**Hand-over after customer visit: laser-guided rack carrier**

The customer supplies transport links to machine builders, who fit them into their own production lines. It needs a laser-guided mobile robot base that drives under a loaded rack, lifts it, carries it to the next machine and sets it down. Volume is 200 a year.

The racks exist. Their undersides are 470 mm above the floor, with 850 mm clear between the legs. Four sockets sit on a 415 mm square, each 50 mm wide and 25 mm deep. A rack bears on the faces round its sockets and leaves 5 mm free elsewhere. The robot must pass under with at least 10 mm to spare, then raise the rack's feet at least 10 mm. A lift may take 10 s, and there are 200 a day.

Payload is 1000 kg at 1 m/s. Its centre of mass can be anywhere between the sockets and up to 600 mm above the rack's underside. The robot has to turn on the spot in a 1250 mm aisle. Floors are worn concrete with steps of up to 5 mm, sometimes met from standstill.

People walk in the same aisles, so ISO 3691-4 applies. The installed charging stations are 48 V, with contacts 151 and 189 mm above the floor. We need three hours of driving between charges. Rated motor power is 1900 W in total.

The machine builders' own fitters look after the robots. They must be able to lock off the power and change fuses from above without dismantling the body, and push a stalled robot away by hand, even a dead one. Their hoists take 300 kg.

We are a sheet metal and machining shop. We won't buy press tools for this volume, and assembly is by hand.

---

**What the rack and the load ask for**

The rack fixes the height. I allow 452.5 mm overall, which leaves 17.5 mm under a rack, and 12.5 mm while the robot rides up a 5 mm step. Cones 15 mm tall enter the sockets, so the lowered deck is at 437.5 mm. Cones of 20 mm would catch 16.5 mm a side instead of 12, but leave only 7.5 mm at that step. It rises 32.5 mm before it touches, and a 50 mm stroke leaves 17.5 mm for the feet.

I budget 238 kg for the robot. Adding up the groups comes nearer 263 kg, so I work the loads with that: 1263 kg, or 12.4 kN on the floor. The hard case is the whole payload over one cone.

**Turning in the aisle**

Two driven wheels at mid-length let the robot turn about its centre. The outermost corner is then 451 + 102 = 553 mm out, a circle of 1107 mm. Drive wheels 300 mm towards one end would need about 1.6 m.

The wheels are 160 mm. With a rack raised, speeding up at 0.4 m/s² takes 0.5 kN, and rolling at 2% takes 0.25 kN. That is 0.75 kN × 0.08 m / 2 = 30 N·m a wheel. Pushing the casters up a 5 mm step takes about 2.4 kN with the load centred, or 96 N·m a wheel. A 750 W servo through a 20:1 hub gives 2.39 × 20 × 0.9 = 43 N·m continuously and 129 N·m at peak. At 1 m/s the motor turns at about 2400 rpm of its 3000.

**Grip that grows with the payload**

Four casters and two rigid drive wheels would lose grip in a hollow. Sprung drive wheels need 2.4 / 0.6 = 4 kN of spring force for that step, and the empty robot weighs only 2.6 kN.

So the chassis stands on four pivots at axle height, 220 mm ahead of and behind the axle. On each side a rocker carries the drive wheel and the rear caster. A front arm carries the front caster and leans its tip on a polyurethane cushion over the axle. Both pivots therefore press the tyre down, with a share of 135 / 355 = 38%, or about 4.7 kN on the two tyres. The rockers swing 2.6° each way, 10 mm at the wheel.

With the load over one cone, a pivot pin carries about 9.1 kN. On a 25 mm pin over a 75 mm span that is at most 171 N·m, or 111 MPa. The pins are C45, blackened. Two graphite-plugged bronze bushes turn on each, at 9100 / (2 × 23 × 25) = 8 MPa against a rated 50.

**Lifting level from a low body**

A scissor lift starts flat. The payload and some 67 kg of deck weigh 10.5 kN, so at 10° its actuator needs 10.5 / tan 10° = 60 kN. Four separately driven jacks would need their motors kept in step. I use four 25 × 5 ball screw jacks, joined by an H of six shafts to one 400 W motor.

With the load over one cone, the nearest jack takes 0.93 × 0.90 × 9.8 kN plus its share of the deck, 8.4 kN against its rated 10. The gearing is 4 × 2 × 2 = 16:1. Each N·m above about 0.25 N·m of drag gives some 15 kN, so 10.5 kN needs 0.95 N·m of the motor's 1.27. At 1200 rpm the deck rises 6.25 mm/s and the stroke takes 8 s. Ball screws run back under load, so the motor's brake holds the deck.

Side loads stay off the screws. The carrier lies on the ball nuts over PTFE washers, free by 1 mm each way, and four 25 mm posts guide it. Hard stops sit 1 mm past each end of the stroke.

**Seeing all round through one slot**

One scanner at an end is blind behind. Two 270° scanners at opposite corners cover the full circle if nothing crosses their plane. The body therefore has a slot from 230 to 280 mm high. Apart from the scanners and a camera that stands 7 mm proud at the front, only a 580 × 690 mm waist passes through it, and the lift drive stands inside that waist.

A safety controller picks the scanner fields by speed and deck position. With the deck down the robot stops at 1 m/s², which takes 0.65 m with the response time, inside a 0.8 m field. With it raised I allow only 0.4 m/s², because an off-centre load would tip the chassis onto its tail stops. That takes 1.4 m, inside 1.6 m. Rubber safety edges stand 22 mm proud at both ends and round the corners.

**Steel that is cut, welded and then faced**

The frame is S235 plate, mostly 8 mm, laser cut and welded. Welding pulls it out of flat, so the rails start at 12 mm and are faced to 10 mm in one clamping with the bulkheads' seats. The lift bridge bolts onto that plane. The 20 mm arms are plasma cut, with their fits bored afterwards.

The shells are 1.5 mm DC01. Without press tools, each is two flat blanks with rolled corners, welded together, so every shell wall stays a plain vertical strip. The deck's skirt is made the same way and welded under the deck's rim. The tyres are polyurethane, cast onto a knurled steel rim.

**Power, cables and fuses**

A 48 V, 40 Ah battery holds 1.92 kWh. Rolling at full load takes about 330 W from it and the controls about 110 W, which gives some 4.4 hours. The pack hangs in keyholes under the rear floor and comes out downwards.

The isolator and all the 48 V fuses sit under a 104 mm opening in the middle of the deck. Looms rise through three trimmed windows in the bridge, and saddles hold them clear of the turning shafts.

**Building it and getting back in**

The arms go into the welded frame from below and are pinned. The lift is built on its bridge from the middle outwards, with all nuts at one height, and dowelled to the frame. Carrier, electrical plate, scanners and looms follow, then lower shell, waist, upper shell, pad guards, top cover and the deck with its skirt. The battery and the service cover in the floor go in last, with the robot on trestles. For hoisting, the cones come off and four M8 eyes take their place, 140 kg each in a straight pull. At 45° it is only 95 kg, so the slings hang from a spreader.

**Check against the brief**

- Payload 1000 kg: met at rest, over one cone too. The nearest caster then sees about 6.2 kN, so all four are rated 700 kg, or 6.9 kN; 600 kg would be 5.9 kN, too little. Braking at 0.4 m/s² brings it to about 6.7 kN, and the wheel brakes take it past 6.9 kN, so stronger casters must be chosen before release.
- Speed 1 m/s: met, at about 2400 of 3000 rpm and 30 of 43 N·m.
- Passing under the rack: met, 17.5 mm above and 45 mm a side on a level floor. Riding up a 5 mm step under the rack takes up to 5 mm of the height: 470 − 452.5 − 5 = 12.5 mm.
- Sockets: met, with cones 48 mm wide and 15 mm tall. Between them the highest screw heads stand 3.7 mm above the deck.
- Feet raised 10 mm: to be tested. The geometry gives 17.5 mm, and cushions and tyres take up some of it, most with the load over one cone.
- Lift in 10 s: met, 8 s.
- 200 lifts a day: each nut runs 7.3 km a year. Five years on one lubricator filling is to be tested.
- Turning in 1250 mm: met, 1107 mm, or 1171 mm with the longer body that the next point asks for.
- 5 mm step from standstill: missed. Going forward, the front casters carry about 4.1 kN and need 4.1 × 0.58 = 2.4 kN of push. I estimate 2.3 kN of grip, enough for 4 mm. The body must grow by 40 mm at each end, and the casters move out with it. The front ones then touch the floor 370 mm from the axle instead of 330, carry 3.7 kN and need 3.7 × 0.58 = 2.1 kN, while the load on the tyres rises from 4.7 to 5.5 kN and the grip to about 2.7 kN. That is for a centred load. Over the leading cones, whichever way it drives, the casters there carry 6.4 kN and need 6.4 × 0.58 = 3.7 kN, or 148 N·m a wheel against 129. So larger caster wheels have to be worked out too. Shells, deck, arms, scanners and the cables at both ends have to be laid out again for the longer body. The model has neither that body nor such wheels yet, and that holds up its release.
- ISO 3691-4: missed for a person lying down, otherwise to be tested. The deck closes to about 10 mm over the top cover and could pinch a finger. It moves only at rest, with a tone, and with a 0.5 m field clear. An arm reaches over that field, so a sheet skirt 68 mm tall hangs from the deck's rim, 3 mm outside the upper shell. With the deck right up it still covers the shell's top by 7.5 mm, so the gap is closed at every height. The gap between deck and rack has no such cover. A lift closes it from 37.5 to 5 mm, which could crush fingers curled under the rack's edge. Only the tone, the field and the slow lift guard against that, so this risk is open and has to be judged on the customer's racks. With the load over the front cones, the rear would lift at about 1.8 m/s², which is also about what wheel brakes of 4 N·m would give if power failed on the move. Mine have 2 N·m: with rolling, 1.25 kN / 1263 kg = 1.0 m/s². Stops after an edge is touched are longer for it and have to be measured. From 1 m/s they take about 0.5 m, and the edge is only 22 mm thick, so people must be seen first. But the standard's 200 mm test cylinder, lying on the floor, stays under a scan plane above 230 mm. The scanners must come down below 200 mm, or lower ones be added.
- Charging contacts: met, at 151 and 189 mm and 48 V. The plate stands almost as far out as the rear edge, so the scanners guard docking and the last 40 mm is crept.
- Three hours: about 4.4 estimated, to be tested.
- Motor power: met, 750 + 750 + 400 = 1900 W.
- Lock-off and fuses from above: met, behind six screws. Most other electrical work starts with taking off the deck.
- Pushing by hand: met for the empty robot, at 2% of 2.6 kN, or about 50 N. A dead one can't lower its rack, and with 1000 kg on it takes about 250 N to keep rolling, to be tested. With power, a held button opens the wheel brakes, but only with the deck down. Without power, each hub is disconnected under its cap.
- Hoist limit 300 kg: met, at 238 kg budgeted and about 263 kg added up. The longer body adds roughly 9 kg, which leaves 28 kg for the spreader.

design.py (build123d, millimetres) builds the pieces and their assembly, and ends with product, the parts list, where each made piece names the folder of its shop programs. Its other words: bodies: what moves as one, the first standing still; joins: how the copies of a body hold; joints: a tree, each at 0 in the pose drawn; stops: copies that meet at the end of a range; couples: gears, screws, belts and cables; followers: pushed along until they touch; rolls: how it runs on the floor; cables: drawn only; order: each copy with the way it comes from, and how far; show: about six seconds of the product at work; along: threaded on before the wire is fixed; carries: the load of its use; yearly: how many are made in a year; spec: the ratings, loads, sizes and flows of such a product; drives: what moves each axis; tools: tool points with their payload. Part 1 of 4:

FILE: design.py
"""Laser-guided lifting carrier for 1000 kg. x across, y along (controls at -y), z up; origin on the floor between the drive wheels."""
from math import atan2, cos, degrees, radians, sin, tan

from build123d import *


SIDES = (-1, 1)
CORNERS = [(a, b) for a in SIDES for b in SIDES]
ON_FLOOR = (Align.CENTER, Align.CENTER, Align.MIN)
PITCH = {3: 0.5, 4: 0.7, 5: 0.8, 6: 1, 8: 1.25, 10: 1.5}
CLEAR = {3: 3.4, 4: 4.5, 5: 5.5, 6: 6.6, 8: 9, 10: 11}

# ---- Shells
SHELL_W, SHELL_L, SHELL_R, SKIN = 715, 872, 80, 1.5
SIDE_X, END_Y = SHELL_W / 2, SHELL_L / 2
CORNER_X, CORNER_Y = SIDE_X - SHELL_R, END_Y - SHELL_R
SKIRT_Z, LEDGE_Z, UPPER_Z, TOP_Z = 35, 230, 280, 419
WAIST_W, WAIST_L, WAIST_R = 580, 690, 55
SEAM = 0.5  # gap round the ledge and the top cover
# cut edges that a hand meets are broken: on the mill at deck and wheel rims; on the other blanks by a deburring brush, before rolling, welding and coating
DECK_CHAMFER, DEBURR = 0.5, 0.3
ARCH_R, ARCH_Z = 86, 78
RIM_INSET, SIDE_SCREWS, END_SCREWS = 15, (-344, -182, 0, 182, 344), (-267, -90, 90, 267)
RIM_SCREWS = [(s * (SIDE_X - RIM_INSET), y) for s in SIDES for y in SIDE_SCREWS] + [(x, s * (END_Y - RIM_INSET)) for s in SIDES for x in END_SCREWS]
STRIP_W, STRIP_T = 24, 4  # tapped strips welded inside the shells
WAIST_STRIP_L, WAIST_SCREWS = 260, (-110, 0, 110)
TAB_W, TAB_L, TAB_T, TAB_HOLE, TAB_X = 40, 52, 3, 42, 110  # feet of the lower shell
GRILLE_Z, GRILLE_PITCH, GRILLE_COUNT, GRILLE_D = 331, 10, (11, 9), 5
STUDS = [(a * 67, b * 27.5) for a, b in CORNERS]
PLATE_HOLES = [(y, z) for y in (-20, -136) for z in (188, 205)]  # for the rating plate, left side only

# ---- Fittings in the lower shell
BUTTON_XS, BUTTON_Z, PORT_X, PANEL_THREAD, PANEL_HOLE = (-100, -50, 0, 50), 191, 100, 22, 22.3  # IEC 60947-5-1 panel hole
ANTENNA_X, ANTENNA_Z, ANTENNA_THREAD = 240, 200, 12
POCKET_X, POCKET_Z, POCKET_DEPTH, POCKET_R = 172, 175, 22, 10
STOP_TUBE, SOCKET_TUBE = (75, 2.5), (65, 2)  # square tube: side, wall
LAMP_Z, LAMP_H, LAMP_LEG, LAMP_SCREW, LENS_T = 155, 39, 47, 35, 3
LAMP_WINDOW_H, LAMP_WINDOW_LEG = 30, 26
CHARGE_Z, CHARGE_SIZE, CHARGE_SCREW_X, CHARGE_STRIP_Z, CHARGE_BOSS_D = 170, (220, 92, 20), 52, 19, 14
EDGE_Z, EDGE_H, EDGE_PROUD, EDGE_START, EDGE_CAP_L = 49, 28, 22, 107, 25
EDGE_RAIL_H, EDGE_RAIL_T, EDGE_LEAD_D, EDGE_SINK, CLINCH_D = 16, 4, 7, 6.8, 4.2
EDGE_END_SCREWS, EDGE_SIDE_SCREWS = (-230, -60, 60, 230), (130, 310)
SCANNER_X, SCANNER_Y, SCANNER_Z, SCANNER_BODY = 300, 361, 184, 60
SCANNER_SCREWS = [(22, 0), (0, 22), (-22, 0), (0, -22)]
CAMERA_SIZE, CAMERA_PROUD, CAMERA_SCREW_X = (110, 28, 40), 7, 40
CAMERA_Y = -WAIST_L / 2 - CAMERA_PROUD + CAMERA_SIZE[1] / 2
CAMERA_SCREWS = [(s * CAMERA_SCREW_X, CAMERA_Y + 5) for s in SIDES]

# ---- Deck
HEIGHT, CONE_H, CONE_D, CONE_TOP_D, CONE_AT, DECK_T = 452.5, 15, 48, 26, 207.5, 8
DECK_Z = HEIGHT - CONE_H - DECK_T
JACK_X, JACK_Y, STROKE = 240, 260, 50
OVERRUN = 1  # from each end of the stroke to its hard stop
JACKS = [(a * JACK_X, b * JACK_Y) for a, b in CORNERS]
CONES = [(a * CONE_AT, b * CONE_AT) for a, b in CORNERS]
PAD_SCREWS = [(30, 0), (0, 30), (-30, 0), (0, -30)]
DECK_SCREWS = [(x + u, y + v) for x, y in JACKS for u, v in PAD_SCREWS]
SPARE_HOLES = [(s * x, 208) for s in SIDES for x in (88, 105)]
HATCH_D, HATCH_OPENING = 138, 104
HATCH_SCREWS = [(61 * cos(radians(a)), 61 * sin(radians(a))) for a in range(0, 360, 60)]
PAD_SIZE, PAD_OFFSET, PAD_T = (108, 138), (-12, -26), 12  # the blocks under the deck; offset from the jack
# a sleeve of two guards round each pad fills its cut-out in the top cover through the whole stroke, and leaves a slit too narrow for a finger
GUARD_H, GUARD_R, GUARD_PLAY, GUARD_SLIT, GUARD_SCREW_Y, GUARD_THREAD = 68, 3.5, 0.3, 3, 45, 8
GUARD_SIZE = (PAD_SIZE[0] + 2 * SKIN, PAD_SIZE[1] + 2 * (SKIN + GUARD_PLAY))
# a skirt of two halves hangs from the deck's rim, outside the upper shell, and closes the gap under the deck through the whole stroke, with the same slit
DECK_SKIRT_H, DECK_SKIRT_OUT = 68, GUARD_SLIT + SKIN
DECK_OUT = DECK_SKIRT_OUT + DECK_CHAMFER
PADS = [(a * (JACK_X + PAD_OFFSET[0]), b * (JACK_Y + PAD_OFFSET[1])) for a, b in CORNERS]
# each cone's spigot sits in a hole of the deck that is wide enough for the ring of a DIN 580 M8 eye
CONE_HOLE, CONE_SPIGOT = 34, (33.6, 7.5)

# ---- Frame
PLATE_T, RAIL_T, RAIL_Z = 8, 10, 200
FLOOR_Z = SKIRT_Z + PLATE_T
BRIDGE_Z = RAIL_Z + RAIL_T
BENCH_Z = BRIDGE_Z + RAIL_T  # top of the lift bridge
WEB_X, WEB_HEEL_Y, WEB_NOSE_Y, BULKHEAD_Y, CABLE_NOTCH_Z = 240, 262, 391, 228, 160
FACING = 2  # stock on the rails and on the bulkheads' seats, which are milled to one plane after welding
WEB_FACE = WEB_X + PLATE_T / 2
RAIL_INNER, RAIL_OUTER, RAIL_END, EAR_X, EAR_Y = 204, 290, 328, 334, 170
BRIDGE_SIZE = (568, 648)
RAIL_SCREWS, RAIL_DOWEL = [(x, s * y) for x, y in ((220, 130), (272, 182)) for s in SIDES], (220, 180)
BRIDGE_SCREWS = [(s * x, y) for s in SIDES for x, y in RAIL_SCREWS]
# the bridge has a slot for the left dowel, which points at the round hole for the right one: their pitch may be 2 off
DOWELS = [(s * RAIL_DOWEL[0], s * RAIL_DOWEL[1]) for s in SIDES]
DOWEL_SLOT_L, DOWEL_SLOT_TURN = 12, degrees(atan2(RAIL_DOWEL[1], RAIL_DOWEL[0]))
# the open robot is hoisted by four eyes on the frame; for the closed one the cones come off,
# and four DIN 580 M8 eyes (140 kg each) seat on the pads under them, with 12 of their 13 in the thread
EYE_X, EYE_Y = 260, 145  # a ring clears the ledge and the waist however it ends up turned
EYES = [(a * EYE_X, b * EYE_Y) for a, b in CORNERS]
SIDE_TAB_X, END_TAB_Y = SIDE_X - SKIN - TAB_HOLE, END_Y - SKIN - TAB_HOLE
BRACKET_T, BRACKET_SCREW_DROP, BRACKET_SCREW_Y = 3, 23, 16
SHELL_GAP = 1  # between the frame and the inside of the skirt
HAND_HOLE_W, HAND_HOLE_Y, SPINE_X = 124, -40, 90  # in the floor between the motors, for the plugs of battery and motors
FLOOR_OPENING, FLOOR_OPENING_Y = (386, 150), -143  # the looms are laid through it
SERVICE_OUTLINE = [(212, -226), (212, -60), (85, -60), (85, 68)]
SERVICE_SCREWS = [(s * x, y) for s in SIDES for x, y in ((203, -203), (203, -83), (75, 48))]

# ---- Drive wheels; lengths along the axle count from the rocker's outer face
WHEEL_D, TYRE_W, RIM_D, RIM_CROWN_D, RIM_W, RIM_START = 160, 50, 139, 144, 52, 23
AXLE_Z = WHEEL_D / 2
HUB_D, HUB_END, CAP_D, CAP_T, DRIVE_RATIO = 107, 78, 88, 7, 20
RIM_SCREW_SEAT, RIM_COUNTERBORE = 6.5, 10.5
WHEEL_SCREWS = [(60 * cos(radians(a)), 60 * sin(radians(a))) for a in range(50, 410, 60)]
CAP_SCREWS = [(33 * cos(radians(a)), 33 * sin(radians(a))) for a in (90, 210, 330)]
HUB_SCREWS = [(s * u, v) for s in SIDES for u, v in ((52, -20), (52, 20), (20, 52))]
HUB_BEARINGS = (20, 41)  # 61912, 60 x 85 x 13
# servo motors: flange, pilot, bolt circle, screw, shaft diameter, key and length, then lengths of stator, brake and encoder
DRIVE_MOTOR = dict(side=80, pilot=70, circle=90, screw=6, shaft=19, key=6, stub=35, stator=95, brake=40, encoder=28)
LIFT_MOTOR = dict(side=60, pilot=50, circle=70, screw=5, shaft=14, key=5, stub=30, stator=78, brake=33, encoder=24)
MOTOR_FLANGE_T = 10

# ---- Rockers, front arms and casters
# The chassis stands on four pivots at axle height. On each side a rocker carries the drive wheel and the rear caster, and a front arm carries the
# front caster and leans with its tip on the rocker, over the axle. So both pivots of a side press its tyre down, and a twisted floor doesn't unload it.
# With 1000 kg whose centre is 600 above the raised deck, anywhere between the cones, the tyres carry 35 to 42% of the weight and the lighter one 0.95 kN at least.
# The chassis stays level up to 2.4 m/s2 with that load centred, 1.5 with it 100 off and 0.45 with it over a row of cones; past that it settles on the tail stops.
ARM_X, ARM_T, PIVOT_Y, PIVOT_Z, ROCK = 270, 20, 220, AXLE_Z, 2.6  # 10 up and down at the wheel
PIVOT_D, PIVOT_PLAY, BOSS_D, BOSS_L, BUSH_D, BUSH_FLANGE, END_PLAY = 25, 0.04, 45, 60, 32, 3, 1
FORK = BOSS_L + 2 * BUSH_FLANGE + END_PLAY + PLATE_T  # between the middles of the two plates that carry a pin
LUG_X, LUG_W, LUG_DROP = WEB_X + FORK, 70, 44
STAY_Y = PIVOT_Y + (LUG_W + PLATE_T) / 2
KEEPER_T, KEEPER_BITE, KEEPER_PLAY, KEEPER_SCREWS = 4, 4.5, 0.5, [(-16, 26), (16, 26)]  # the keeper lies under its pin
DOWEL_TIGHT, DOWEL_SLIP = 7.97, 8.03  # reamed for ISO 2338 m6: in the rails, in the bridge
PIN_SLOT = FORK + PLATE_T + 2  # from the pin's inner end to its slot
PIN_L = PIN_SLOT + 12
BUFFER_D, BUFFER_H, BUFFER_Y = 30, 40, 70
TAIL_STOP_D, TAIL_STOP_H, TAIL_STOP_Y = 40, 20, 302
ARM_TOP = round(RAIL_Z - BUFFER_H - (PIVOT_Y - BUFFER_Y + BUFFER_D / 2) * tan(radians(ROCK)) - 0.2, 1)
TAIL_TOP = round(RAIL_Z - TAIL_STOP_H - (TAIL_STOP_Y - PIVOT_Y + TAIL_STOP_D / 2) * tan(radians(ROCK)) - 0.2, 1)
ARM_WAIST = 72  # depth of both arms at their pivots
# the cushion between rocker and tip bears 1.1 kN laden and 4 with the load over a front cone; it takes their small sliding in shear, and damps it
CUSHION_D, CUSHION_H, CUSHION_Z, CUSHION_STUD, CUSHION_THREAD = 40, 20, 147, 12, 15
SHOE_SIZE, SHOE_Z, TIP_Y, TIP_RISE = (44, 50), CUSHION_Z + CUSHION_H, 18, 3.2
TIP_TOP = round(RAIL_Z - (PIVOT_Y + TIP_Y) * tan(radians(TIP_RISE)), 1)  # a hanging front arm rests with its tip against the rail
CASTER_Y, CASTER_H, CASTER_D, CASTER_TRAIL, CASTER_PLATE = 355, 100, 75, 25, (114, 90, 8)
CASTERS = [(a * ARM_X, b * CASTER_Y) for b, a in CORNERS]
CASTER_SCREWS = [(a * 46, b * 32) for a, b in CORNERS]
CASTER_PAD_TOP = CASTER_H + RAIL_T

# ---- Lift
BOX, SHAFT_D, STUB, COUPLING_L, COUPLING_HUB = 70, 15, 28, 42, 14
SHAFT_GAP = COUPLING_L - 2 * COUPLING_HUB  # each shaft ends with its hub, short of the jaws and the spider
SHAFT_Z = BENCH_Z + BOX / 2
KEY_W, KEY_L, KEY_DEPTH, KEY_AT = 5, 16, 3, 11  # ISO 773
KEY_PLAY = 0.05  # the couplings' keyways are D10 (5.030 to 5.078) on h9 keys (4.970 to 5.000), so they slide on by hand
JACK_BODY, JACK_FOOT, LEAD, SCREW_D, BEVEL_RATIO, GEARBOX_RATIO, GEARBOX_FACE = 84, 8, 5, 25, 2, 4, 107
BOX_SCREWS = [(a * 27, b * 27) for a, b in CORNERS]
JACK_SCREWS = [(a * 28, b * 52) for a, b in CORNERS]
NUT_SCREWS = [(a * 33, b * 33) for a, b in CORNERS]
SHAFT_START = BOX / 2 + STUB + SHAFT_GAP
LONG_SHAFT_L = JACK_Y - 2 * SHAFT_START
CROSS_SHAFT_L = JACK_X - SHAFT_START - JACK_BODY / 2 - STUB - SHAFT_GAP
COLUMN, COLUMN_WALL, COLUMN_R, COLUMN_H, RIB_H = 50, 4, 8, 100, 32
CARRIER_TOP = DECK_Z - PAD_T - COLUMN_H
CARRIER_Z = CARRIER_TOP - PLATE_T
CARRIER_WINDOW_X, SEAT_D, NUT_FLANGE_T = 110, 40, 12
# only the posts guide the carrier: it lies on each ball nut over a PTFE washer, free by 1 to every side; shoulder screws keep the nut from turning and lifting off
NUT_FLOAT, SLIDE_WASHER, SHOULDER_D, SHOULDER_L = 1, (42, 66, 1.5), 6, 10
NUT_Z = CARRIER_Z - SLIDE_WASHER[2]
POST_X, POST_Y, POST_D = 145, 195, 25
POSTS = [(a * POST_X, b * POST_Y) for a, b in CORNERS]
BUSHING_L, BUSHING_FLANGE, BUSHING_SCREWS = 59, 8, [(a * 18, b * 18) for a, b in CORNERS]  # LMK25UU
# post feet and bushings lie on milled seats; each bushing floats by 0.5 in its hole, and is screwed down once it has found its post
SPOT_DEPTH, FOOT_SPOT_D, BUSHING_SPOT, BUSHING_FLOAT = 1, 76, (56, 56, 10), 0.5
POST_Z, BUSHING_Z = BENCH_Z - SPOT_DEPTH, CARRIER_TOP - SPOT_DEPTH
POST_L = BUSHING_Z + BUSHING_FLANGE + STROKE + OVERRUN - POST_Z
COLLAR_D, COLLAR_L = 40, BUSHING_Z + BUSHING_FLANGE - BUSHING_L - OVERRUN - POST_Z
COLLAR_BORE, COLLAR_SPIGOT, COLLAR_FLANGE, COLLAR_LEAD = POST_D - 0.04, (SEAT_D - 0.03, 8), (74, 10), 0.5
COLLAR_SCREWS = [(a * 20, b * 20) for a, b in CORNERS]
STOP_WASHER_D, STOP_WASHER_T = 36, 8
SWITCH_WALL_X, SWITCH_L, SWITCH_GAP = 91, 45, 2
SWITCH_ZS = [CARRIER_Z, CARRIER_TOP + STROKE]  # each trips as the carrier's edge reaches its axis, and is set in a slot
SWITCH_FOOT_SCREWS = [(-28, -9), (-28, 9)]

# ---- Electrics. Each unit: its case, its screws and its sockets (place on the case, way out)
UP, DOWN, RIGHT, LEFT, BACK, FRONT = (0, 0, 1), (0, 0, -1), (1, 0, 0), (-1, 0, 0), (0, 1, 0), (0, -1, 0)
SOCKET_L, FOOT_T = 8, 3
# the electrical plate stands over the lift's gearbox, inside the carrier, and is the drives' heat sink; the isolator and every fuse that is ever changed lie right under the centre cover
PANEL_SIZE, PANEL_T, PANEL_SPACER, PANEL_EAR = (416, 156), 5, 80, 14
PANEL_Z = BENCH_Z + PANEL_SPACER + PANEL_T
PANEL_SCREWS = [(a * 194, b * 128) for a, b in CORNERS]
# the battery hangs in keyholes: with its screws slackened it stays on their heads until it is slid forward by its grips, onto a lift table
KEYHOLE_D, KEYHOLE_L, BATTERY_FLANGE_W = 11.5, 10, 340
BATTERY = dict(size=(296, 300, 132), screw=6, holes=[(a * 160, b * 120) for a, b in CORNERS], at=[(0, 230, SKIRT_Z - FOOT_T)],
               sockets={name: ((x, -150, 100), FRONT) for name, x in zip(("can", "charge", "switch", "plus", "minus"), range(-52, 53, 26))})
DRIVE = dict(size=(40, 116, 80), screw=4, holes=[(-10, -66), (10, 66)], at=[(x, 0, PANEL_Z) for x in (-185, 185, 132)],
             sockets={**{name: ((10, -58, z), FRONT) for name, z in (("motor", 20), ("encoder", 42), ("dc", 64))},
                      **{name: ((-10, 58, z), BACK) for name, z in (("sto and logic", 20), ("can in", 42), ("can out", 64))}})
CONVERTER = dict(size=(56, 110, 36), screw=4, holes=[(0, -63), (0, 63)], at=[(-130, 0, PANEL_Z)],
                 sockets={"plus": ((15, 40, 36), UP), "minus": ((-15, 40, 36), UP), "out": ((0, -40, 36), UP)})
CONTACTOR = dict(size=(40, 40, 48), screw=4, holes=[(0, -28), (0, 28)], at=[(-75, y, PANEL_Z) for y in (39, -39)],
                 sockets={"a": ((10, 11, 48), UP), "b": ((10, -11, 48), UP), "coil and mirror": ((-10, 0, 48), UP)})
CHARGE_CONTACTOR = {**CONTACTOR, "at": [(82, 39, PANEL_Z)]}
DIODE = dict(size=(30, 56, 28), screw=4, holes=[(0, -34), (0, 34)], at=[(-70, 202, BENCH_Z)], sockets={"anode": ((0, 14, 28), UP), "cathode": ((0, -14, 28), UP)})
CHOPPER = dict(size=(40, 44, 52), screw=4, holes=[(0, -30), (0, 30)], at=[(82, -39, PANEL_Z)], sockets={"dc": ((0, 0, 52), UP)})
BREAKER = dict(size=(54, 70, 76), screw=4, holes=[(0, -43), (0, 43)], at=[(28, 0, PANEL_Z)],
               sockets={name: ((x, 35, z), BACK) for name, x, z in (("in", 15, 22), ("out", -15, 58), ("aux", -15, 22), ("charge", 15, 58))})
BUS = dict(size=(44, 90, 76), screw=4, holes=[(0, -53), (0, 53)], at=[(-26, 0, PANEL_Z)],
           sockets={**{name: ((x, -45, z), FRONT) for name, x, z in (("plus", -12, 62), ("left", -12, 40), ("chopper", 12, 62), ("right", 12, 40), ("lift", 12, 18))},
                    **{name: ((x, 45, z), BACK) for name, x, z in (("minus", 12, 18), ("aux", -12, 40), ("charge", -12, 18))}})
COMPUTER = dict(size=(126, 196, 56), screw=4, holes=[(a * 45, b * 106) for a, b in CORNERS], at=[(-192, 0, BENCH_Z)],
                sockets={name: ((63, y, 36), RIGHT) for name, y in zip(("speaker", "camera", "port", "front scanner", "power", "io", "can", "safety", "wireless", "rear scanner"), range(-81, 82, 18))})
SAFETY = dict(size=(128, 58, 44), screw=4, holes=[(0, -35), (0, 35)], at=[(88, 116, BENCH_Z)],
              sockets={name: ((x, y, 44), UP) for name, (x, y) in zip(
                  ("lan", "contactor 1", "contactor 2", "lift sto", "status", "supply", "lift brake",
                   "left encoder", "left brake", "right encoder", "right brake", "front edge", "front scanner", "right sto",
                   "rear edge", "rear scanner", "stop", "reset", "release", "left sto", "charge contactor"), [(x, y) for y in (-19, 0, 19) for x in range(-54, 55, 18)])}
              | {"deck down": ((-54, 29, 25), BACK)})
WIRELESS = dict(size=(66, 56, 28), screw=4, holes=[(-41, 0), (41, 0)], at=[(208, 76, BENCH_Z)],
                sockets={"lan": ((-33, -16, 18), LEFT), "left": ((-10, 0, 28), UP), "right": ((10, 0, 28), UP)})
BOARD_SIZE, BOARD_T, BOARD_AT, BOARD_SPACER = (72, 140), 1.6, (68, -140), 8
BOARD_SCREWS = [(a * 31, b * 65) for a, b in CORNERS]
BOARD_PLUGS = {"supply": (-8, 61), "computer": (14, 61), "safety": (-27, 45), "io": (0, -62),
               **{name: (-27, y) for name, y in zip(("lamp 1", "lamp 2", "lamp 3", "lamp 4"), range(9, -46, -18))},
               **{name: (27, y) for name, y in zip(("high switch", "button 1", "button 2", "safety status", "button 4"), range(27, -46, -18))}}
CABLE_WINDOW, CABLE_WINDOWS, WINDOW_R = (64, 104), [(-72, -105), (-72, 105), (150, -96)], 12
BRIDGE_WINDOWS = [*[(x, y, *CABLE_WINDOW) for x, y in CABLE_WINDOWS], (-192, 0, 126, 176), (156, 0, 216, 56), (-78, 0, 66, 70), (94, 116, 112, 52), (68, -140, 48, 104),
                  (0, -128, 44, 140), (0, 128, 44, 140), (208, 76, 62, 56), (240, -74, 56, 60), *[(a * 118, b * 276, 136, 56) for a, b in CORNERS]]


# ---------------------------------------------------------------- Helpers

def facing(at, way, across=None):
    """The place whose z points that way."""
    return Location(Plane(origin=at, z_dir=way, x_dir=across or (BACK if way[0] else RIGHT)))


def spots(unit):
    """Where the screws of all copies of a unit stand."""
    return [(x + u, y + v) for x, y, _ in unit["at"] for u, v in unit["holes"]]


def around(centres, pattern):
    return [(x + u, y + v) for x, y in centres for u, v in pattern]


def motor_screws(motor):
    r = motor["circle"] / 2 * cos(radians(45))
    return [(a * r, b * r) for a, b in CORNERS]


def turned(profile):
    """The half section of a round piece, from (radius, z) corners."""
    with BuildSketch(Plane.XZ) as section:
        Polygon(*profile, align=None)
    return section.sketch


def sleeve_section(bore, outside, length, lead=0.5):
    r0, r1 = bore / 2, outside / 2
    return turned([(r0 + lead, 0), (r1 - lead, 0), (r1, lead), (r1, length - lead), (r1 - lead, length), (r0 + lead, length), (r0, length - lead), (r0, lead)])


def rod(d, z0, z1, at=((0, 0),), mode=Mode.ADD):
    """Cylinders along z in the part that is being built."""
    with Locations(*[(x, y, z0) for x, y in at]):
        Cylinder(d / 2, z1 - z0, align=ON_FLOOR, mode=mode)


def blind_thread(d, depth):
    """A tapped hole with four pitches of its core hole under it, in the part that is being built."""
    Hole(d / 2, depth)
    Hole(round(d - PITCH[d] + 0.01, 1) / 2, depth + 4 * PITCH[d])


def cut_plate(outline, thickness, holes=(), sunk=(), broken=0):
    """A plate with through holes, given as (diameter, places), and countersunk holes, as (diameter, head, places); broken: the chamfer round outline and windows."""
    with BuildPart() as plate:
        extrude(outline, amount=thickness, dir=UP)
        if broken:
            chamfer(plate.edges().filter_by(Axis.Z, reverse=True), broken)
        with Locations((0, 0, thickness)):
            for d, places in holes:
                with Locations(*places):
                    Hole(d / 2)
            for d, head, places in sunk:
                with Locations(*places):
                    CounterSinkHole(d / 2, head / 2, counter_sink_angle=90)
    return plate.part


def rounded_polygon(corners, r):
    with BuildSketch() as shape:
        Polygon(*corners, align=None)
        fillet(shape.vertices(), r)
    return shape.sketch


def both_halves(right):
    """The corners of an outline that is symmetric about x = 0."""
    return [*right, *[(-x, y) for x, y in right[::-1]]]


def rounded_rectangle(w, l, r):
    with BuildSketch() as shape:
        RectangleRounded(w, l, r)
    return shape.sketch


def u_strip(w, l, r, t, start=0):
    """The -y half of a rounded rectangle's wall, t thick inward, open from y = -start on."""
    with BuildSketch() as strip:
        RectangleRounded(w, l, r)
        RectangleRounded(w - 2 * t, l - 2 * t, r - t, mode=Mode.SUBTRACT)
        with Locations((0, -start)):
            Rectangle(2 * w, l, align=(Align.CENTER, Align.MIN), mode=Mode.SUBTRACT)
    return strip.sketch


def corner_strip(r0, r1, leg):
    """A strip round the corner (+x, -y) about the origin, with a straight leg at each end."""
    with BuildSketch() as strip:
        with Locations((-100, 100)):
            RectangleRounded(200 + 2 * r1, 200 + 2 * r1, r1)
            RectangleRounded(200 + 2 * r0, 200 + 2 * r0, r0, mode=Mode.SUBTRACT)
        with Locations((-leg, leg)):
            Rectangle(200, 200, align=(Align.MIN, Align.MAX), mode=Mode.INTERSECT)
    return strip.sketch


def angle_section(along, down, t):
    """An angle with its heel at the origin, legs along +x and -y, bent at a radius of t."""
    with BuildSketch() as section:
        Polygon((0, 0), (0, -down), (t, -down), (t, -t), (along, -t), (along, 0), align=None)
        fillet(section.vertices().sort_by_distance((0, 0))[0], 2 * t)
        fillet(section.vertices().sort_by_distance((t, -t))[0], t)
    return section.sketch


def pierce(plane, d, places, depth=SKIN):
    """Holes through a wall that begins at the plane."""
    with Locations(plane), Locations(*places):
        Hole(d / 2, depth + 1)


END_WALL = Plane.XZ.offset(END_Y)  # seen from outside: x across, y up
SIDE_WALLS = [Plane.YZ.offset(-SIDE_X), Plane.YZ.offset(SIDE_X)]  # x along the robot, y up


# ---------------------------------------------------------------- Frame

BASE_TAPS = [(6, spots(BATTERY) + [(a * TAB_X, b * END_TAB_Y) for a, b in CORNERS]), (4, SERVICE_SCREWS)]


def make_base_plate(broken=DEBURR):
    gap = SKIN + SHELL_GAP
    with BuildSketch() as outline:
        RectangleRounded(SHELL_W - 2 * gap, SHELL_L - 2 * gap, SHELL_R - gap)
        # a bay on each side for wheel, motor, rocker, front arm and casters
        heel = WEB_HEEL_Y + 4
        half = [(SPINE_X, 52), (WEB_FACE, 52), (WEB_FACE, heel), (190, heel), (190, SHELL_L), (400, SHELL_L)]
        bay = [(x, -y) for x, y in half[::-1]] + half
        for s in SIDES:
            add(rounded_polygon([(s * x, y) for x, y in bay[::-s]], 6), mode=Mode.SUBTRACT)
        with Locations((0, BATTERY["at"][0][1] - KEYHOLE_L / 2)):
            RectangleRounded(BATTERY["size"][0] + 4, BATTERY["size"][1] + KEYHOLE_L + 4, 6, mode=Mode.SUBTRACT)
        with Locations((0, HAND_HOLE_Y)):
            RectangleRounded(HAND_HOLE_W, 200, 10, align=(Align.CENTER, Align.MIN), mode=Mode.SUBTRACT)
        with Locations((0, FLOOR_OPENING_Y)):
            RectangleRounded(*FLOOR_OPENING, 6, mode=Mode.SUBTRACT)
    return cut_plate(outline.sketch, PLATE_T, BASE_TAPS, broken=broken)


def make_service_cover(broken=DEBURR):
    return cut_plate(rounded_polygon(both_halves(SERVICE_OUTLINE), 6), SKIN, [(CLEAR[4], SERVICE_SCREWS)], broken=broken)


WEB_PIVOTS = [(s * PIVOT_Y, PIVOT_Z) for s in SIDES]
WEB_TAPS = [(6, [(a * SCANNER_Y + b * BRACKET_SCREW_Y, SCANNER_Z - BRACKET_SCREW_DROP) for a, b in CORNERS])]


def make_side_web():
    arch, clear_z = 60, 140
    rear = [(arch, clear_z), (arch, FLOOR_Z), (WEB_HEEL_Y, FLOOR_Z), (WEB_HEEL_Y, clear_z), (WEB_NOSE_Y, clear_z), (WEB_NOSE_Y, RAIL_Z)]
    with BuildSketch() as outline:
        Polygon(*both_halves(rear), align=None)
        fillet([v for v in outline.vertices() if abs(v.X) < WEB_NOSE_Y - 1 and v.Y > FLOOR_Z + 1], 15)
        with Locations(*[(s * 135, 120) for s in SIDES]):
            RectangleRounded(100, 90, 20, mode=Mode.SUBTRACT)
    return cut_plate(outline.sketch, PLATE_T, [(PIVOT_D, WEB_PIVOTS), *WEB_TAPS])


BULKHEAD_SEAT = (100, RAIL_INNER - 4)


def make_bulkhead(stock=0):
    """Its two seats bear the bridge beside the guide posts; the lower notches clear the pivot pins and their reamer, the upper ones pass cables."""
    half, (seat, top), window, lintel = WEB_X - PLATE_T / 2, BULKHEAD_SEAT, 174, 182
    right = [(window, lintel), (window, FLOOR_Z), (half, FLOOR_Z), (half, RAIL_Z), (top, RAIL_Z), (top, BRIDGE_Z + stock), (seat, BRIDGE_Z + stock), (seat, BRIDGE_Z - 2)]
    with BuildSketch() as outline:
        Polygon(*both_halves(right), align=None)
        fillet([v for v in outline.vertices() if abs(v.Y - lintel) < 1], 15)
        with Locations(*[(s * half, z) for s in SIDES for z in (PIVOT_Z, CABLE_NOTCH_Z)]):
            RectangleRounded(32, PIVOT_D + 7, 8, mode=Mode.SUBTRACT)
    return cut_plate(outline.sketch, PLATE_T)


RAIL_TAPS = [(10, RAIL_SCREWS + [(EYE_X, s * EYE_Y) for s in SIDES]), (8, [(ARM_X, s * y) for s in SIDES for y in (BUFFER_Y, TAIL_STOP_Y)]), (6, [(SIDE_TAB_X, s * EAR_Y) for s in SIDES])]


def make_top_rail(stock=0):
    """The left rail is the right one turned end for end, so each has a spare hole for the buffer."""
    start, end, waist = EAR_Y - TAB_W / 2 - 2, STAY_Y + PLATE_T / 2 + 16, WEB_X - 14
    rear = [(RAIL_OUTER, start), (EAR_X, start), (EAR_X, end), (RAIL_OUTER, end), (RAIL_OUTER, RAIL_END), (RAIL_INNER, RAIL_END), (RAIL_INNER, 110), (waist, 90)]
    return cut_plate(rounded_polygon(rear + [(x, -y) for x, y in rear[::-1]], 12), RAIL_T + stock, [(DOWEL_TIGHT, [RAIL_DOWEL]), *RAIL_TAPS])


LUG_TAPS = [(6, [(x, -y) for x, y in KEEPER_SCREWS])]


def make_pivot_lug(broken=DEBURR):
    with BuildSketch() as outline:
        with Locations((0, -LUG_DROP)):
            Rectangle(LUG_W, RAIL_Z - PIVOT_Z + LUG_DROP, align=(Align.CENTER, Align.MIN))
        fillet(outline.vertices().group_by(Axis.Y)[0], 12)
    return cut_plate(outline.sketch, PLATE_T, [(PIVOT_D, [(0, 0)]), *LUG_TAPS], broken=broken)


def make_skirt_stay():
    """Ties the pivot lug to the side web over the arm, stiffens it sideways, and backs the safety edge where the floor is cut away."""
    root, tip, foot, lintel = LUG_X - PLATE_T / 2, SIDE_X - SKIN - SHELL_GAP, SKIRT_Z + 3, RAIL_Z - 40
    with BuildSketch() as outline:
        Polygon((WEB_FACE, RAIL_Z), (WEB_FACE, lintel), (root, lintel), (root, foot), (tip, foot), (tip, EDGE_Z + EDGE_H / 2), (EAR_X, RAIL_Z), align=None)
        fillet([v for v in outline.vertices() if v.Y < AXLE_Z], 4)
        fillet(outline.vertices().sort_by_distance((root, lintel))[0], 15)
    return cut_plate(outline.sketch, PLATE_T)


def make_caster_pad():
    return cut_plate(rounded_rectangle(CASTER_PLATE[0] + 6, CASTER_PLATE[1] + 4, 8), RAIL_T, [(10, CASTER_SCREWS)])


def make_scanner_bracket():
    reach, half = SCANNER_X - WEB_FACE, 30
    top = Plane(origin=(reach, 0, 0), x_dir=RIGHT, z_dir=BACK)
    with BuildPart() as bracket:
        extrude(angle_section(reach + 32, 38, BRACKET_T), amount=half, both=True)
        fillet(bracket.edges().filter_by(Axis.Y).group_by(Axis.X)[-1], 12)
        pierce(top, 30, [(0, 0)], BRACKET_T)
        pierce(top, CLEAR[4], SCANNER_SCREWS, BRACKET_T)
        pierce(Plane.YZ, CLEAR[6], [(-BRACKET_SCREW_DROP, s * BRACKET_SCREW_Y) for s in SIDES], BRACKET_T)
    return bracket.part


# ---------------------------------------------------------------- Rockers and wheels

ARM_TAPS = [(DRIVE_MOTOR["screw"], around([(0, AXLE_Z)], motor_screws(DRIVE_MOTOR)))]
CLAMP_HOLE = (TAIL_STOP_Y, 145)  # holds an arm down on the mill
ARM_HOLES = [(CLEAR[8], around([(0, AXLE_Z)], HUB_SCREWS) + [CLAMP_HOLE])]
FRONT_ARM_HOLES = [(CLEAR[8], [CLAMP_HOLE, (PIVOT_Y - 80, PIVOT_Z + 40)])]
BOSS_HOLE = BOSS_D + 0.2
CUSHION_HOLE = facing((0, CUSHION_Z, ARM_T / 2), BACK)


def arm_outline(nose):
    """Both arms are drawn with the caster toward +x, and are alike from the pivot on; nose: the other corners, from the top round to the bottom."""
    end, stop, belly = CASTER_Y + 40, TAIL_STOP_D / 2 + 6, PIVOT_Z - ARM_WAIST / 2
    tail = [(PIVOT_Y + 32, belly), (CASTER_Y - 55, CASTER_PAD_TOP), (end, CASTER_PAD_TOP), (end, CASTER_PAD_TOP + 12), (CASTER_Y - 10, 140), (TAIL_STOP_Y + stop + 4, TAIL_TOP),
            (TAIL_STOP_Y - stop, TAIL_TOP), (STAY_Y + 9, 144), (PIVOT_Y + 5, belly + ARM_WAIST)]
    with BuildSketch() as outline:
        Polygon(*tail, *nose, (PIVOT_Y - 32, belly), align=None)
        fillet([v for v in outline.vertices() if v.X < end - 1 and (v.X > SHOE_SIZE[1] or v.Y < SHOE_Z - 1)], 10)
    return outline.sketch


def make_rocker_arm(broken=DEBURR):
    hump = BUFFER_D / 2 + 10
    outline = arm_outline([(PIVOT_Y - 60, PIVOT_Z + ARM_WAIST / 2), (BUFFER_Y + hump, ARM_TOP), (BUFFER_Y - hump, ARM_TOP), (30, CUSHION_Z), (-40, CUSHION_Z),
                           (-68, 119), (-68, 50), (-48, SKIRT_Z - 2), (48, SKIRT_Z - 2), (70, PIVOT_Z - ARM_WAIST / 2)])
    with BuildPart() as arm:
        add(cut_plate(outline, ARM_T, [(DRIVE_MOTOR["pilot"], [(0, AXLE_Z)]), (BOSS_HOLE, [(PIVOT_Y, PIVOT_Z)]), *ARM_TAPS, *ARM_HOLES], broken=broken))
        with Locations(CUSHION_HOLE):
            blind_thread(8, CUSHION_THREAD)
    return arm.part


def make_front_arm(broken=DEBURR):
    """Its tip reaches over the rocker's nose; the notch takes the shoe, with a root gap for its weld."""
    notch, shoe_top, knee = SHOE_SIZE[1] / 2 + 1.5, SHOE_Z + PLATE_T, 85
    outline = arm_outline([(PIVOT_Y - 25, PIVOT_Z + ARM_WAIST / 2 + 4), (knee, TIP_TOP + 5), (-TIP_Y, TIP_TOP), (-TIP_Y, shoe_top), (notch, shoe_top), (notch, SHOE_Z), (knee, 140)])
    return cut_plate(outline, ARM_T, [(BOSS_HOLE, [(PIVOT_Y, PIVOT_Z)]), *FRONT_ARM_HOLES], broken=broken)


def make_arm_shoe():
    return cut_plate(rounded_rectangle(*SHOE_SIZE, 4), PLATE_T)


def make_rocker_boss():
    with BuildPart() as boss:
        revolve(sleeve_section(BUSH_D, BOSS_D, BOSS_L), Axis.Z)
    return boss.part


def make_pivot_pin():
    with BuildPart() as pin:
        rod(PIVOT_D - PIVOT_PLAY, 0, PIN_L)
        chamfer(pin.edges().filter_by(GeomType.CIRCLE), 1)
        with BuildSketch(Plane.YZ):
            with Locations((PIVOT_D / 2 - KEEPER_BITE, PIN_SLOT)):
                RectangleRounded(PIVOT_D, KEEPER_T + KEEPER_PLAY, KEEPER_PLAY, align=(Align.MIN, Align.MIN))
        extrude(amount=PIVOT_D, both=True, mode=Mode.SUBTRACT)
    return pin.part


def make_keeper():
    with BuildSketch() as outline:
        with Locations((0, PIVOT_D / 2 - KEEPER_BITE + KEEPER_PLAY)):
            RectangleRounded(50, 29, 3, align=(Align.CENTER, Align.MIN))
    return cut_plate(outline.sketch, KEEPER_T, [(CLEAR[6], KEEPER_SCREWS)])


RIM_STEP, RIM_LEAD = 4, 0.5  # the crown between the steps keys the tyre sideways, and its knurl against turning
RIM_OUTSIDE = [(RIM_D / 2 - RIM_LEAD, 0), (RIM_D / 2, RIM_LEAD), (RIM_D / 2, RIM_STEP), (RIM_CROWN_D / 2, RIM_STEP + 2.5),
               (RIM_CROWN_D / 2, RIM_W - RIM_STEP - 2.5), (RIM_D / 2, RIM_W - RIM_STEP), (RIM_D / 2, RIM_W - RIM_LEAD), (RIM_D / 2 - RIM_LEAD, RIM_W)]


def make_wheel_rim():
    r = HUB_D / 2
    with BuildPart() as rim:
        revolve(turned([(r + RIM_LEAD, 0), *RIM_OUTSIDE, (r + RIM_LEAD, RIM_W), (r, RIM_W - RIM_LEAD), (r, RIM_LEAD)]), Axis.Z)
        with Locations(*[(x, y, RIM_W) for x, y in WHEEL_SCREWS]):
            CounterBoreHole(CLEAR[6] / 2, RIM_COUNTERBORE / 2, RIM_SCREW_SEAT)
        chamfer(rim.edges(Select.LAST).group_by(Axis.Z)[-1], DEBURR)
    return rim.part


def make_tyre():
    z0, z1, r = (RIM_W - TYRE_W) / 2, (RIM_W + TYRE_W) / 2, WHEEL_D / 2
    with BuildPart() as tyre:
        revolve(turned([(RIM_D / 2, z0), (r, z0), (r, z1), (RIM_D / 2, z1), *RIM_OUTSIDE[5:1:-1]]), Axis.Z)
        fillet([e for e in tyre.edges().filter_by(GeomType.CIRCLE) if e.radius > r - 1], 3)
    return tyre.part


# ---------------------------------------------------------------- Lift

BOXES = [(0, 0), (0, -JACK_Y), (0, JACK_Y)]
BRIDGE_UNIT_SCREWS = [p for unit in (COMPUTER, SAFETY, WIRELESS, DIODE) for p in spots(unit)]
FOOT_TAPS = [(8, around(POSTS, COLLAR_SCREWS))]
BRIDGE_TAPS = [(8, around(JACKS, JACK_SCREWS)), (6, around(BOXES, BOX_SCREWS) + PANEL_SCREWS), (5, around([(SWITCH_WALL_X, POST_Y)], SWITCH_FOOT_SCREWS)),
               (4, BRIDGE_UNIT_SCREWS), (3, around([BOARD_AT], BOARD_SCREWS))]


def bridge_blank():
    """Before its seats and the dowel's slot are milled."""
    with BuildSketch() as outline:
        RectangleRounded(*BRIDGE_SIZE, 15)
        for x, y, w, l in BRIDGE_WINDOWS:
            with Locations((x, y)):
                RectangleRounded(w, l, WINDOW_R, mode=Mode.SUBTRACT)
    return cut_plate(outline.sketch, RAIL_T, [(CLEAR[10], BRIDGE_SCREWS + EYES), (SEAT_D, POSTS), (DOWEL_SLIP, DOWELS), *BRIDGE_TAPS, *FOOT_TAPS])


def make_lift_bridge():
    with BuildPart() as bridge:
        add(bridge_blank())
        rod(FOOT_SPOT_D, RAIL_T - SPOT_DEPTH, RAIL_T, POSTS, Mode.SUBTRACT)
        with BuildSketch():
            with Locations(DOWELS[0]):
                SlotOverall(DOWEL_SLOT_L, DOWEL_SLIP, rotation=DOWEL_SLOT_TURN)
        extrude(amount=RAIL_T, mode=Mode.SUBTRACT)
    return bridge.part


SHAFT_PLAY = 0.02
LONG_KEYS = [KEY_AT, LONG_SHAFT_L - KEY_AT]
CROSS_KEYS = [KEY_AT]


def lift_shaft(length, keys):
    with BuildPart() as shaft:
        rod(SHAFT_D - SHAFT_PLAY, 0, length)
        chamfer(shaft.edges().filter_by(GeomType.CIRCLE), 0.5)
        with BuildSketch(Plane.XZ.offset(KEY_DEPTH - SHAFT_D / 2)):
            with Locations(*[(0, z) for z in keys]):
                SlotOverall(KEY_L, KEY_W, rotation=90)
        extrude(amount=-KEY_W, mode=Mode.SUBTRACT)
    return shaft.part


def make_long_shaft():
    return lift_shaft(LONG_SHAFT_L, LONG_KEYS)


def make_cross_shaft():
    return lift_shaft(CROSS_SHAFT_L, CROSS_KEYS)


CARRIER_TAPS = [(5, around(POSTS, BUSHING_SCREWS))]
CARRIER_HOLES = [(SHOULDER_D + 2 * NUT_FLOAT, around(JACKS, NUT_SCREWS))]


def make_carrier_plate():
    x, y = JACK_X + JACK_BODY / 2 + 1, JACK_Y + JACK_BODY / 2 + 1
    waisted = [(x, -y), (x, -205), (256, -165), (256, 165), (x, 205), (x, y)]
    window = [(CARRIER_WINDOW_X, -226), (CARRIER_WINDOW_X, -158), (214, -158), (214, 158), (CARRIER_WINDOW_X, 158), (CARRIER_WINDOW_X, 226)]
    with BuildSketch() as outline:
        add(rounded_polygon(waisted + [(-u, -v) for u, v in waisted], 10))
        add(rounded_polygon(window + [(-u, -v) for u, v in window], 20), mode=Mode.SUBTRACT)
    with BuildPart() as plate:
        add(cut_plate(outline.sketch, PLATE_T, [(SEAT_D + 2 * BUSHING_FLOAT, POSTS), (SEAT_D + 2 * NUT_FLOAT, JACKS), *CARRIER_HOLES, *CARRIER_TAPS]))
        with BuildSketch(Plane.XY.offset(PLATE_T)):
            with Locations(*POSTS):
                RectangleRounded(*BUSHING_SPOT)
        extrude(amount=-SPOT_DEPTH, mode=Mode.SUBTRACT)
    return plate.part


def rib(span):
    with BuildSketch() as outline:
        Rectangle(span - COLUMN, RIB_H, align=(Align.CENTER, Align.MIN))
        chamfer(outline.vertices().group_by(Axis.Y)[0], 6)  # clears the columns' beads
    return cut_plate(outline.sketch, PLATE_T)


def make_long_rib():
    return rib(2 * JACK_Y)


def make_cross_rib():
    return rib(2 * JACK_X)


def square_tube(side, wall, r, length):
    with BuildPart() as tube:
        with BuildSketch():
            RectangleRounded(side, side, r)
            RectangleRounded(side - 2 * wall, side - 2 * wall, r - wall, mode=Mode.SUBTRACT)
        extrude(amount=length)
    return tube.part


def make_lift_column():
    return square_tube(COLUMN, COLUMN_WALL, COLUMN_R, COLUMN_H)

PAD_TAPS = [(8, PAD_SCREWS + [(CONE_AT - JACK_X, CONE_AT - JACK_Y)])]
PAD_HOLES = [(11, NUT_SCREWS)]  # ways in for the nut's screws and their driver
PAD_EDGE_HOLES = [facing((PAD_OFFSET[0] + a * PAD_SIZE[0] / 2, PAD_OFFSET[1] + b * GUARD_SCREW_Y, PAD_T / 2), (a, 0, 0)) for a, b in CORNERS]


def make_deck_pad():
    with BuildSketch() as outline:
        with Locations(PAD_OFFSET):
            RectangleRounded(*PAD_SIZE, 6)
    with BuildPart() as pad:
        add(cut_plate(outline.sketch, PAD_T, PAD_TAPS + PAD_HOLES))
        with Locations(*PAD_EDGE_HOLES):
            blind_thread(4, GUARD_THREAD)
    return pad.part


GUARD_SCREWS = [(s * GUARD_SCREW_Y, 0) for s in SIDES]


def make_pad_guard():
    """Half a sleeve, toward -y; its origin is the middle of the pad."""
    across, along = GUARD_SIZE
    with BuildPart() as guard:
        with BuildSketch(Plane.XY.offset(PAD_T / 2 - GUARD_PLAY)):
            add(u_strip(along, across, GUARD_R, SKIN, GUARD_PLAY))
        extrude(amount=-GUARD_H)
        pierce(Plane.XZ.offset(across / 2), CLEAR[4], GUARD_SCREWS)
    return guard.part


COLLAR_HOLES = [(CLEAR[8], COLLAR_SCREWS)]


def make_stop_collar():
    """The foot of a guide post, which is pressed into it: its spigot sits in the bridge, and its top is the lower hard stop."""
    (spigot, depth), (flange, t), lead = COLLAR_SPIGOT, COLLAR_FLANGE, COLLAR_LEAD
    with BuildPart() as collar:
        revolve(turned([(CLEAR[10] / 2, -depth), (spigot / 2 - lead, -depth), (spigot / 2, lead - depth), (spigot / 2, 0), (flange / 2, 0), (flange / 2, t),
                        (COLLAR_D / 2, t), (COLLAR_D / 2, COLLAR_L - lead), (COLLAR_D / 2 - lead, COLLAR_L), (COLLAR_BORE / 2 + lead, COLLAR_L), (COLLAR_BORE / 2, COLLAR_L - lead),
                        (COLLAR_BORE / 2, 0), (CLEAR[10] / 2, 0)]), Axis.Z)
        rod(CLEAR[8], 0, t, COLLAR_SCREWS, Mode.SUBTRACT)
    return collar.part


def make_stop_washer():
    with BuildSketch() as outline:
        Circle(STOP_WASHER_D / 2)
    return cut_plate(outline.sketch, STOP_WASHER_T, [(CLEAR[10], [(0, 0)])])


SWITCH_BRACKET = (SWITCH_ZS[1] + 18 - BENCH_Z, 40)


def make_switch_bracket():
    with BuildPart() as bracket:
        extrude(angle_section(*SWITCH_BRACKET, BRACKET_T), amount=18, both=True)
        with BuildSketch(Plane.XZ):
            with Locations(*[(z - BENCH_Z, 0) for z in SWITCH_ZS]):
                SlotOverall(18, 12.5)
        extrude(amount=BRACKET_T, mode=Mode.SUBTRACT)
        pierce(Plane.YZ, CLEAR[5], SWITCH_FOOT_SCREWS, BRACKET_T)
    return bracket.part


DECK_TAPS = [(4, HATCH_SCREWS), (5, SPARE_HOLES)]
DECK_SUNK = [(CLEAR[8], 18, DECK_SCREWS)]


def make_deck(broken=DECK_CHAMFER):
    with BuildSketch() as outline:
        RectangleRounded(SHELL_W + 2 * DECK_OUT, SHELL_L + 2 * DECK_OUT, SHELL_R + DECK_OUT)
        Circle(HATCH_OPENING / 2, mode=Mode.SUBTRACT)
    return cut_plate(outline.sketch, DECK_T, [(CONE_HOLE, CONES), *DECK_TAPS], DECK_SUNK, broken)


def make_centre_cover(broken=DEBURR):
    with BuildSketch() as outline:
        Circle(HATCH_D / 2)
    return cut_plate(outline.sketch, SKIN, [(CLEAR[4], HATCH_SCREWS)], broken=broken)


CONE_LAND, CONE_BORE, CONE_SEAT, CONE_LEAD = 3, 13.5, 6, 0.5


def make_cone():
    r, depth = CONE_SPIGOT[0] / 2, CONE_SPIGOT[1]
    with BuildPart() as cone:
        revolve(turned([(0, -depth), (r - CONE_LEAD, -depth), (r, CONE_LEAD - depth), (r, 0), (CONE_D / 2, 0), (CONE_D / 2, CONE_LAND), (CONE_TOP_D / 2, CONE_H), (0, CONE_H)]), Axis.Z)
        with Locations((0, 0, CONE_H)):
            CounterBoreHole(CLEAR[8] / 2, CONE_BORE / 2, CONE_H - CONE_SEAT)
    return cone.part


# ---------------------------------------------------------------- Shells (each half lies toward -y; rear halves are turned round)

EDGE_SCREWS = [(END_WALL, [(x, EDGE_Z) for x in EDGE_END_SCREWS])] + [(wall, [(-y, EDGE_Z) for y in EDGE_SIDE_SCREWS]) for wall in SIDE_WALLS]


def break_rims(shell, size):
    """Chamfers the rims of a shell half that is being built; the two ends that are welded stay square."""
    rims = [face for face in shell.faces() if face.area < SKIN * face.outer_wire().length / 2 and face.center().Y < -SKIN]
    if size:
        chamfer([edge for face in rims for edge in face.edges() if edge.length > 2 * SKIN], size)


def lower_shell_half(broken):
    with BuildPart() as shell:
        with BuildSketch(Plane.XY.offset(SKIRT_Z)):
            add(u_strip(SHELL_W, SHELL_L, SHELL_R, SKIN))
        extrude(amount=LEDGE_Z - SKIRT_Z)
        with BuildSketch(Plane.YZ):
            with Locations((0, ARCH_Z)):
                Circle(ARCH_R)
                Rectangle(2 * ARCH_R, ARCH_Z, align=(Align.CENTER, Align.MAX))
        extrude(amount=SHELL_W, both=True, mode=Mode.SUBTRACT)
        break_rims(shell, broken)
        with Locations(*[(s * (CORNER_X - LAMP_WINDOW_LEG + 100), -CORNER_Y + LAMP_WINDOW_LEG - 100, LAMP_Z) for s in SIDES]):
            Box(200, 200, LAMP_WINDOW_H, mode=Mode.SUBTRACT)
        pierce(END_WALL, CLEAR[4], [(s * (CORNER_X - LAMP_SCREW), LAMP_Z) for s in SIDES])
        for wall in SIDE_WALLS:
            pierce(wall, CLEAR[4], [(LAMP_SCREW - CORNER_Y, LAMP_Z)])
        for wall, places in EDGE_SCREWS:
            pierce(wall, CLINCH_D, places)
        pierce(END_WALL, EDGE_LEAD_D, [(0, EDGE_Z)])
    return shell.part


def make_lower_shell_front(broken=DEBURR):
    with BuildPart() as shell:
        add(lower_shell_half(broken))
        pierce(END_WALL, PANEL_HOLE, [(x, BUTTON_Z) for x in (*BUTTON_XS, PORT_X)])
        pierce(END_WALL, ANTENNA_THREAD + 0.5, [(s * ANTENNA_X, ANTENNA_Z) for s in SIDES])
        pierce(SIDE_WALLS[0], 3.2, PLATE_HOLES)
        with BuildSketch(END_WALL):
            for s, (side, wall) in zip(SIDES, (STOP_TUBE, SOCKET_TUBE)):
                with Locations((s * POCKET_X, POCKET_Z)):
                    RectangleRounded(side - 2 * wall, side - 2 * wall, POCKET_R - wall)
        extrude(amount=-SKIN, mode=Mode.SUBTRACT)
        if broken:
            chamfer(shell.edges(Select.LAST).group_by(Axis.Y)[0], broken)
    return shell.part


def make_lower_shell_rear(broken=DEBURR):
    with BuildPart() as shell:
        add(lower_shell_half(broken))
        pierce(END_WALL, CLEAR[6], [(s * CHARGE_SCREW_X, CHARGE_Z) for s in SIDES])
        pierce(END_WALL, CHARGE_BOSS_D + 2, [(0, CHARGE_Z + s * CHARGE_STRIP_Z) for s in SIDES])
    return shell.part


def make_stop_pocket():
    return square_tube(*STOP_TUBE, POCKET_R, POCKET_DEPTH)


def make_socket_pocket():
    return square_tube(*SOCKET_TUBE, POCKET_R, POCKET_DEPTH)


def pocket_back(side):
    return cut_plate(rounded_rectangle(side, side, POCKET_R), SKIN, [(PANEL_HOLE, [(0, 0)])])


def make_stop_pocket_back():
    return pocket_back(STOP_TUBE[0])


def make_socket_pocket_back():
    return pocket_back(SOCKET_TUBE[0])


def screw_strip(length, screws):
    """Its edge y = 0 is welded to the wall; the cut corners clear the scanners."""
    with BuildSketch() as outline:
        Rectangle(length, STRIP_W, align=(Align.CENTER, Align.MIN))
        chamfer(outline.vertices().group_by(Axis.Y)[-1], 9)
    return cut_plate(outline.sketch, STRIP_T, [(4, strip_holes(screws))])


def strip_holes(screws):
    return [(x, RIM_INSET - SKIN) for x in screws]


def make_side_strip():
    return screw_strip(2 * CORNER_Y, SIDE_SCREWS)


def make_end_strip():
    return screw_strip(2 * CORNER_X, END_SCREWS)


def make_waist_strip():
    return screw_strip(WAIST_STRIP_L, WAIST_SCREWS)


def make_shell_tab():
    with BuildSketch() as outline:
        Rectangle(TAB_W, TAB_L, align=(Align.CENTER, Align.MIN))
        fillet(outline.vertices().group_by(Axis.Y)[-1], 8)
    return cut_plate(outline.sketch, TAB_T, [(CLEAR[6] + 1, [(0, TAB_HOLE)])])


def lid_outline(gap):
    inset = SKIN + gap
    return rounded_rectangle(SHELL_W - 2 * inset, SHELL_L - 2 * inset, SHELL_R - inset)


def waist_opening(tongues):
    """The way through the waist, less the tongues (x, y, w, l) that reach into it."""
    lip = 4
    with BuildSketch() as opening:
        RectangleRounded(WAIST_W - 2 * lip, WAIST_L - 2 * lip, WAIST_R - lip)
        for x, y, w, l in tongues:
            with Locations((x, y)):
                RectangleRounded(w, l, 6, mode=Mode.SUBTRACT)
    return opening.sketch


def make_ledge(broken=DEBURR):
    with BuildSketch() as outline:
        add(lid_outline(SEAM))
        add(waist_opening([(0, CAMERA_Y, CAMERA_SIZE[0] + 10, CAMERA_SIZE[1] + 4)]), mode=Mode.SUBTRACT)
        with Locations(*[(s * SCANNER_X, -s * SCANNER_Y) for s in SIDES]):
            RectangleRounded(SCANNER_BODY + 5, SCANNER_BODY + 5, 3, rotation=45, mode=Mode.SUBTRACT)
    return cut_plate(outline.sketch, SKIN, [(CLEAR[4], RIM_SCREWS + CAMERA_SCREWS)], broken=broken)


def make_waist_rear():
    with BuildPart() as waist:
        extrude(u_strip(WAIST_W, WAIST_L, WAIST_R, SKIN), amount=UPPER_Z - LEDGE_Z, dir=UP)
    return waist.part


def make_waist_front():
    with BuildPart() as waist:
        add(make_waist_rear())
        with Locations((0, -WAIST_L / 2)):
            Box(CAMERA_SIZE[0] + 2, 10, CAMERA_SIZE[2] + 1, align=ON_FLOOR, mode=Mode.SUBTRACT)
    return waist.part


FLOOR_SCREWS = [(s * (WAIST_W / 2 - RIM_INSET), y) for s in SIDES for y in WAIST_SCREWS] + [(x, s * (WAIST_L / 2 - RIM_INSET)) for s in SIDES for x in WAIST_SCREWS]


def make_shell_floor():
    reach = 2 * (SKIN + STRIP_W)
    tongues = [(s * WAIST_W / 2, 0, reach, WAIST_STRIP_L) for s in SIDES] + [(0, s * WAIST_L / 2, WAIST_STRIP_L, reach) for s in SIDES]
    with BuildSketch() as outline:
        add(lid_outline(0))
        add(waist_opening(tongues), mode=Mode.SUBTRACT)
    return cut_plate(outline.sketch, SKIN, [(CLEAR[4], FLOOR_SCREWS)])


def make_upper_shell_rear(broken=DEBURR):
    with BuildPart() as shell:
        with BuildSketch(Plane.XY.offset(UPPER_Z)):
            add(u_strip(SHELL_W, SHELL_L, SHELL_R, SKIN))
        extrude(amount=TOP_Z - UPPER_Z)
        break_rims(shell, broken)
    return shell.part


def make_upper_shell_front(broken=DEBURR):
    with BuildPart() as shell:
        add(make_upper_shell_rear(broken))
        with Locations(END_WALL), Locations((0, GRILLE_Z)), GridLocations(GRILLE_PITCH, GRILLE_PITCH, *GRILLE_COUNT):
            Hole(GRILLE_D / 2, SKIN + 1)
        if broken:
            chamfer(shell.edges(Select.LAST).group_by(Axis.Y)[0], broken)
        pierce(END_WALL, 4, around([(0, GRILLE_Z)], STUDS))
    return shell.part


def make_top_cover(broken=DEBURR):
    with BuildSketch() as outline:
        add(lid_outline(SEAM))
        with Locations(*PADS):
            RectangleRounded(*[size + 2 * GUARD_SLIT for size in GUARD_SIZE], GUARD_R + GUARD_SLIT, mode=Mode.SUBTRACT)
        Circle(HATCH_OPENING / 2, mode=Mode.SUBTRACT)
    return cut_plate(outline.sketch, SKIN, [(CLEAR[4], RIM_SCREWS)], broken=broken)


def make_deck_skirt(broken=DEBURR):
    """Its origin is at the deck's underside."""
    with BuildPart() as skirt:
        with BuildSketch(Plane.XY.offset(-DECK_SKIRT_H)):
            add(u_strip(SHELL_W + 2 * DECK_SKIRT_OUT, SHELL_L + 2 * DECK_SKIRT_OUT, SHELL_R + DECK_SKIRT_OUT, SKIN))
        extrude(amount=DECK_SKIRT_H)
        break_rims(skirt, broken)
    return skirt.part


LAMP_WALLS = [(Plane.XZ.offset(SHELL_R), -1), (Plane.YZ.offset(SHELL_R), 1)]  # about a corner's centre, with the way that each leg runs


def make_lamp_lens():
    with BuildPart() as lens:
        extrude(corner_strip(SHELL_R, SHELL_R + LENS_T, LAMP_LEG - LAMP_H / 2), amount=LAMP_H / 2, both=True)
        for wall, way in LAMP_WALLS:
            with BuildSketch(wall):
                with Locations((way * (LAMP_LEG - LAMP_H / 2), 0)):
                    Circle(LAMP_H / 2)
            extrude(amount=LENS_T)
            pierce(wall, 5, [(way * LAMP_SCREW, 0)], LENS_T)
    return lens.part


def make_edge_rail():
    t = EDGE_RAIL_T
    with BuildPart() as rail:
        with BuildSketch(Plane.XY.offset(EDGE_Z)):
            add(u_strip(SHELL_W + 2 * t, SHELL_L + 2 * t, SHELL_R + t, t, EDGE_START + 3))
        extrude(amount=EDGE_RAIL_H / 2, both=True)
        pierce(END_WALL, EDGE_LEAD_D, [(0, EDGE_Z)], t)
        with Locations(*edge_screw_places()):
            CounterSinkHole(CLEAR[3] / 2, EDGE_SINK / 2, t + 1, 90)
    return rail.part


def edge_screw_places():
    out = EDGE_RAIL_T
    return [facing((x, -END_Y - out, EDGE_Z), FRONT) for x in EDGE_END_SCREWS] + [facing((s * (SIDE_X + out), -y, EDGE_Z), (s, 0, 0)) for s in SIDES for y in EDGE_SIDE_SCREWS]
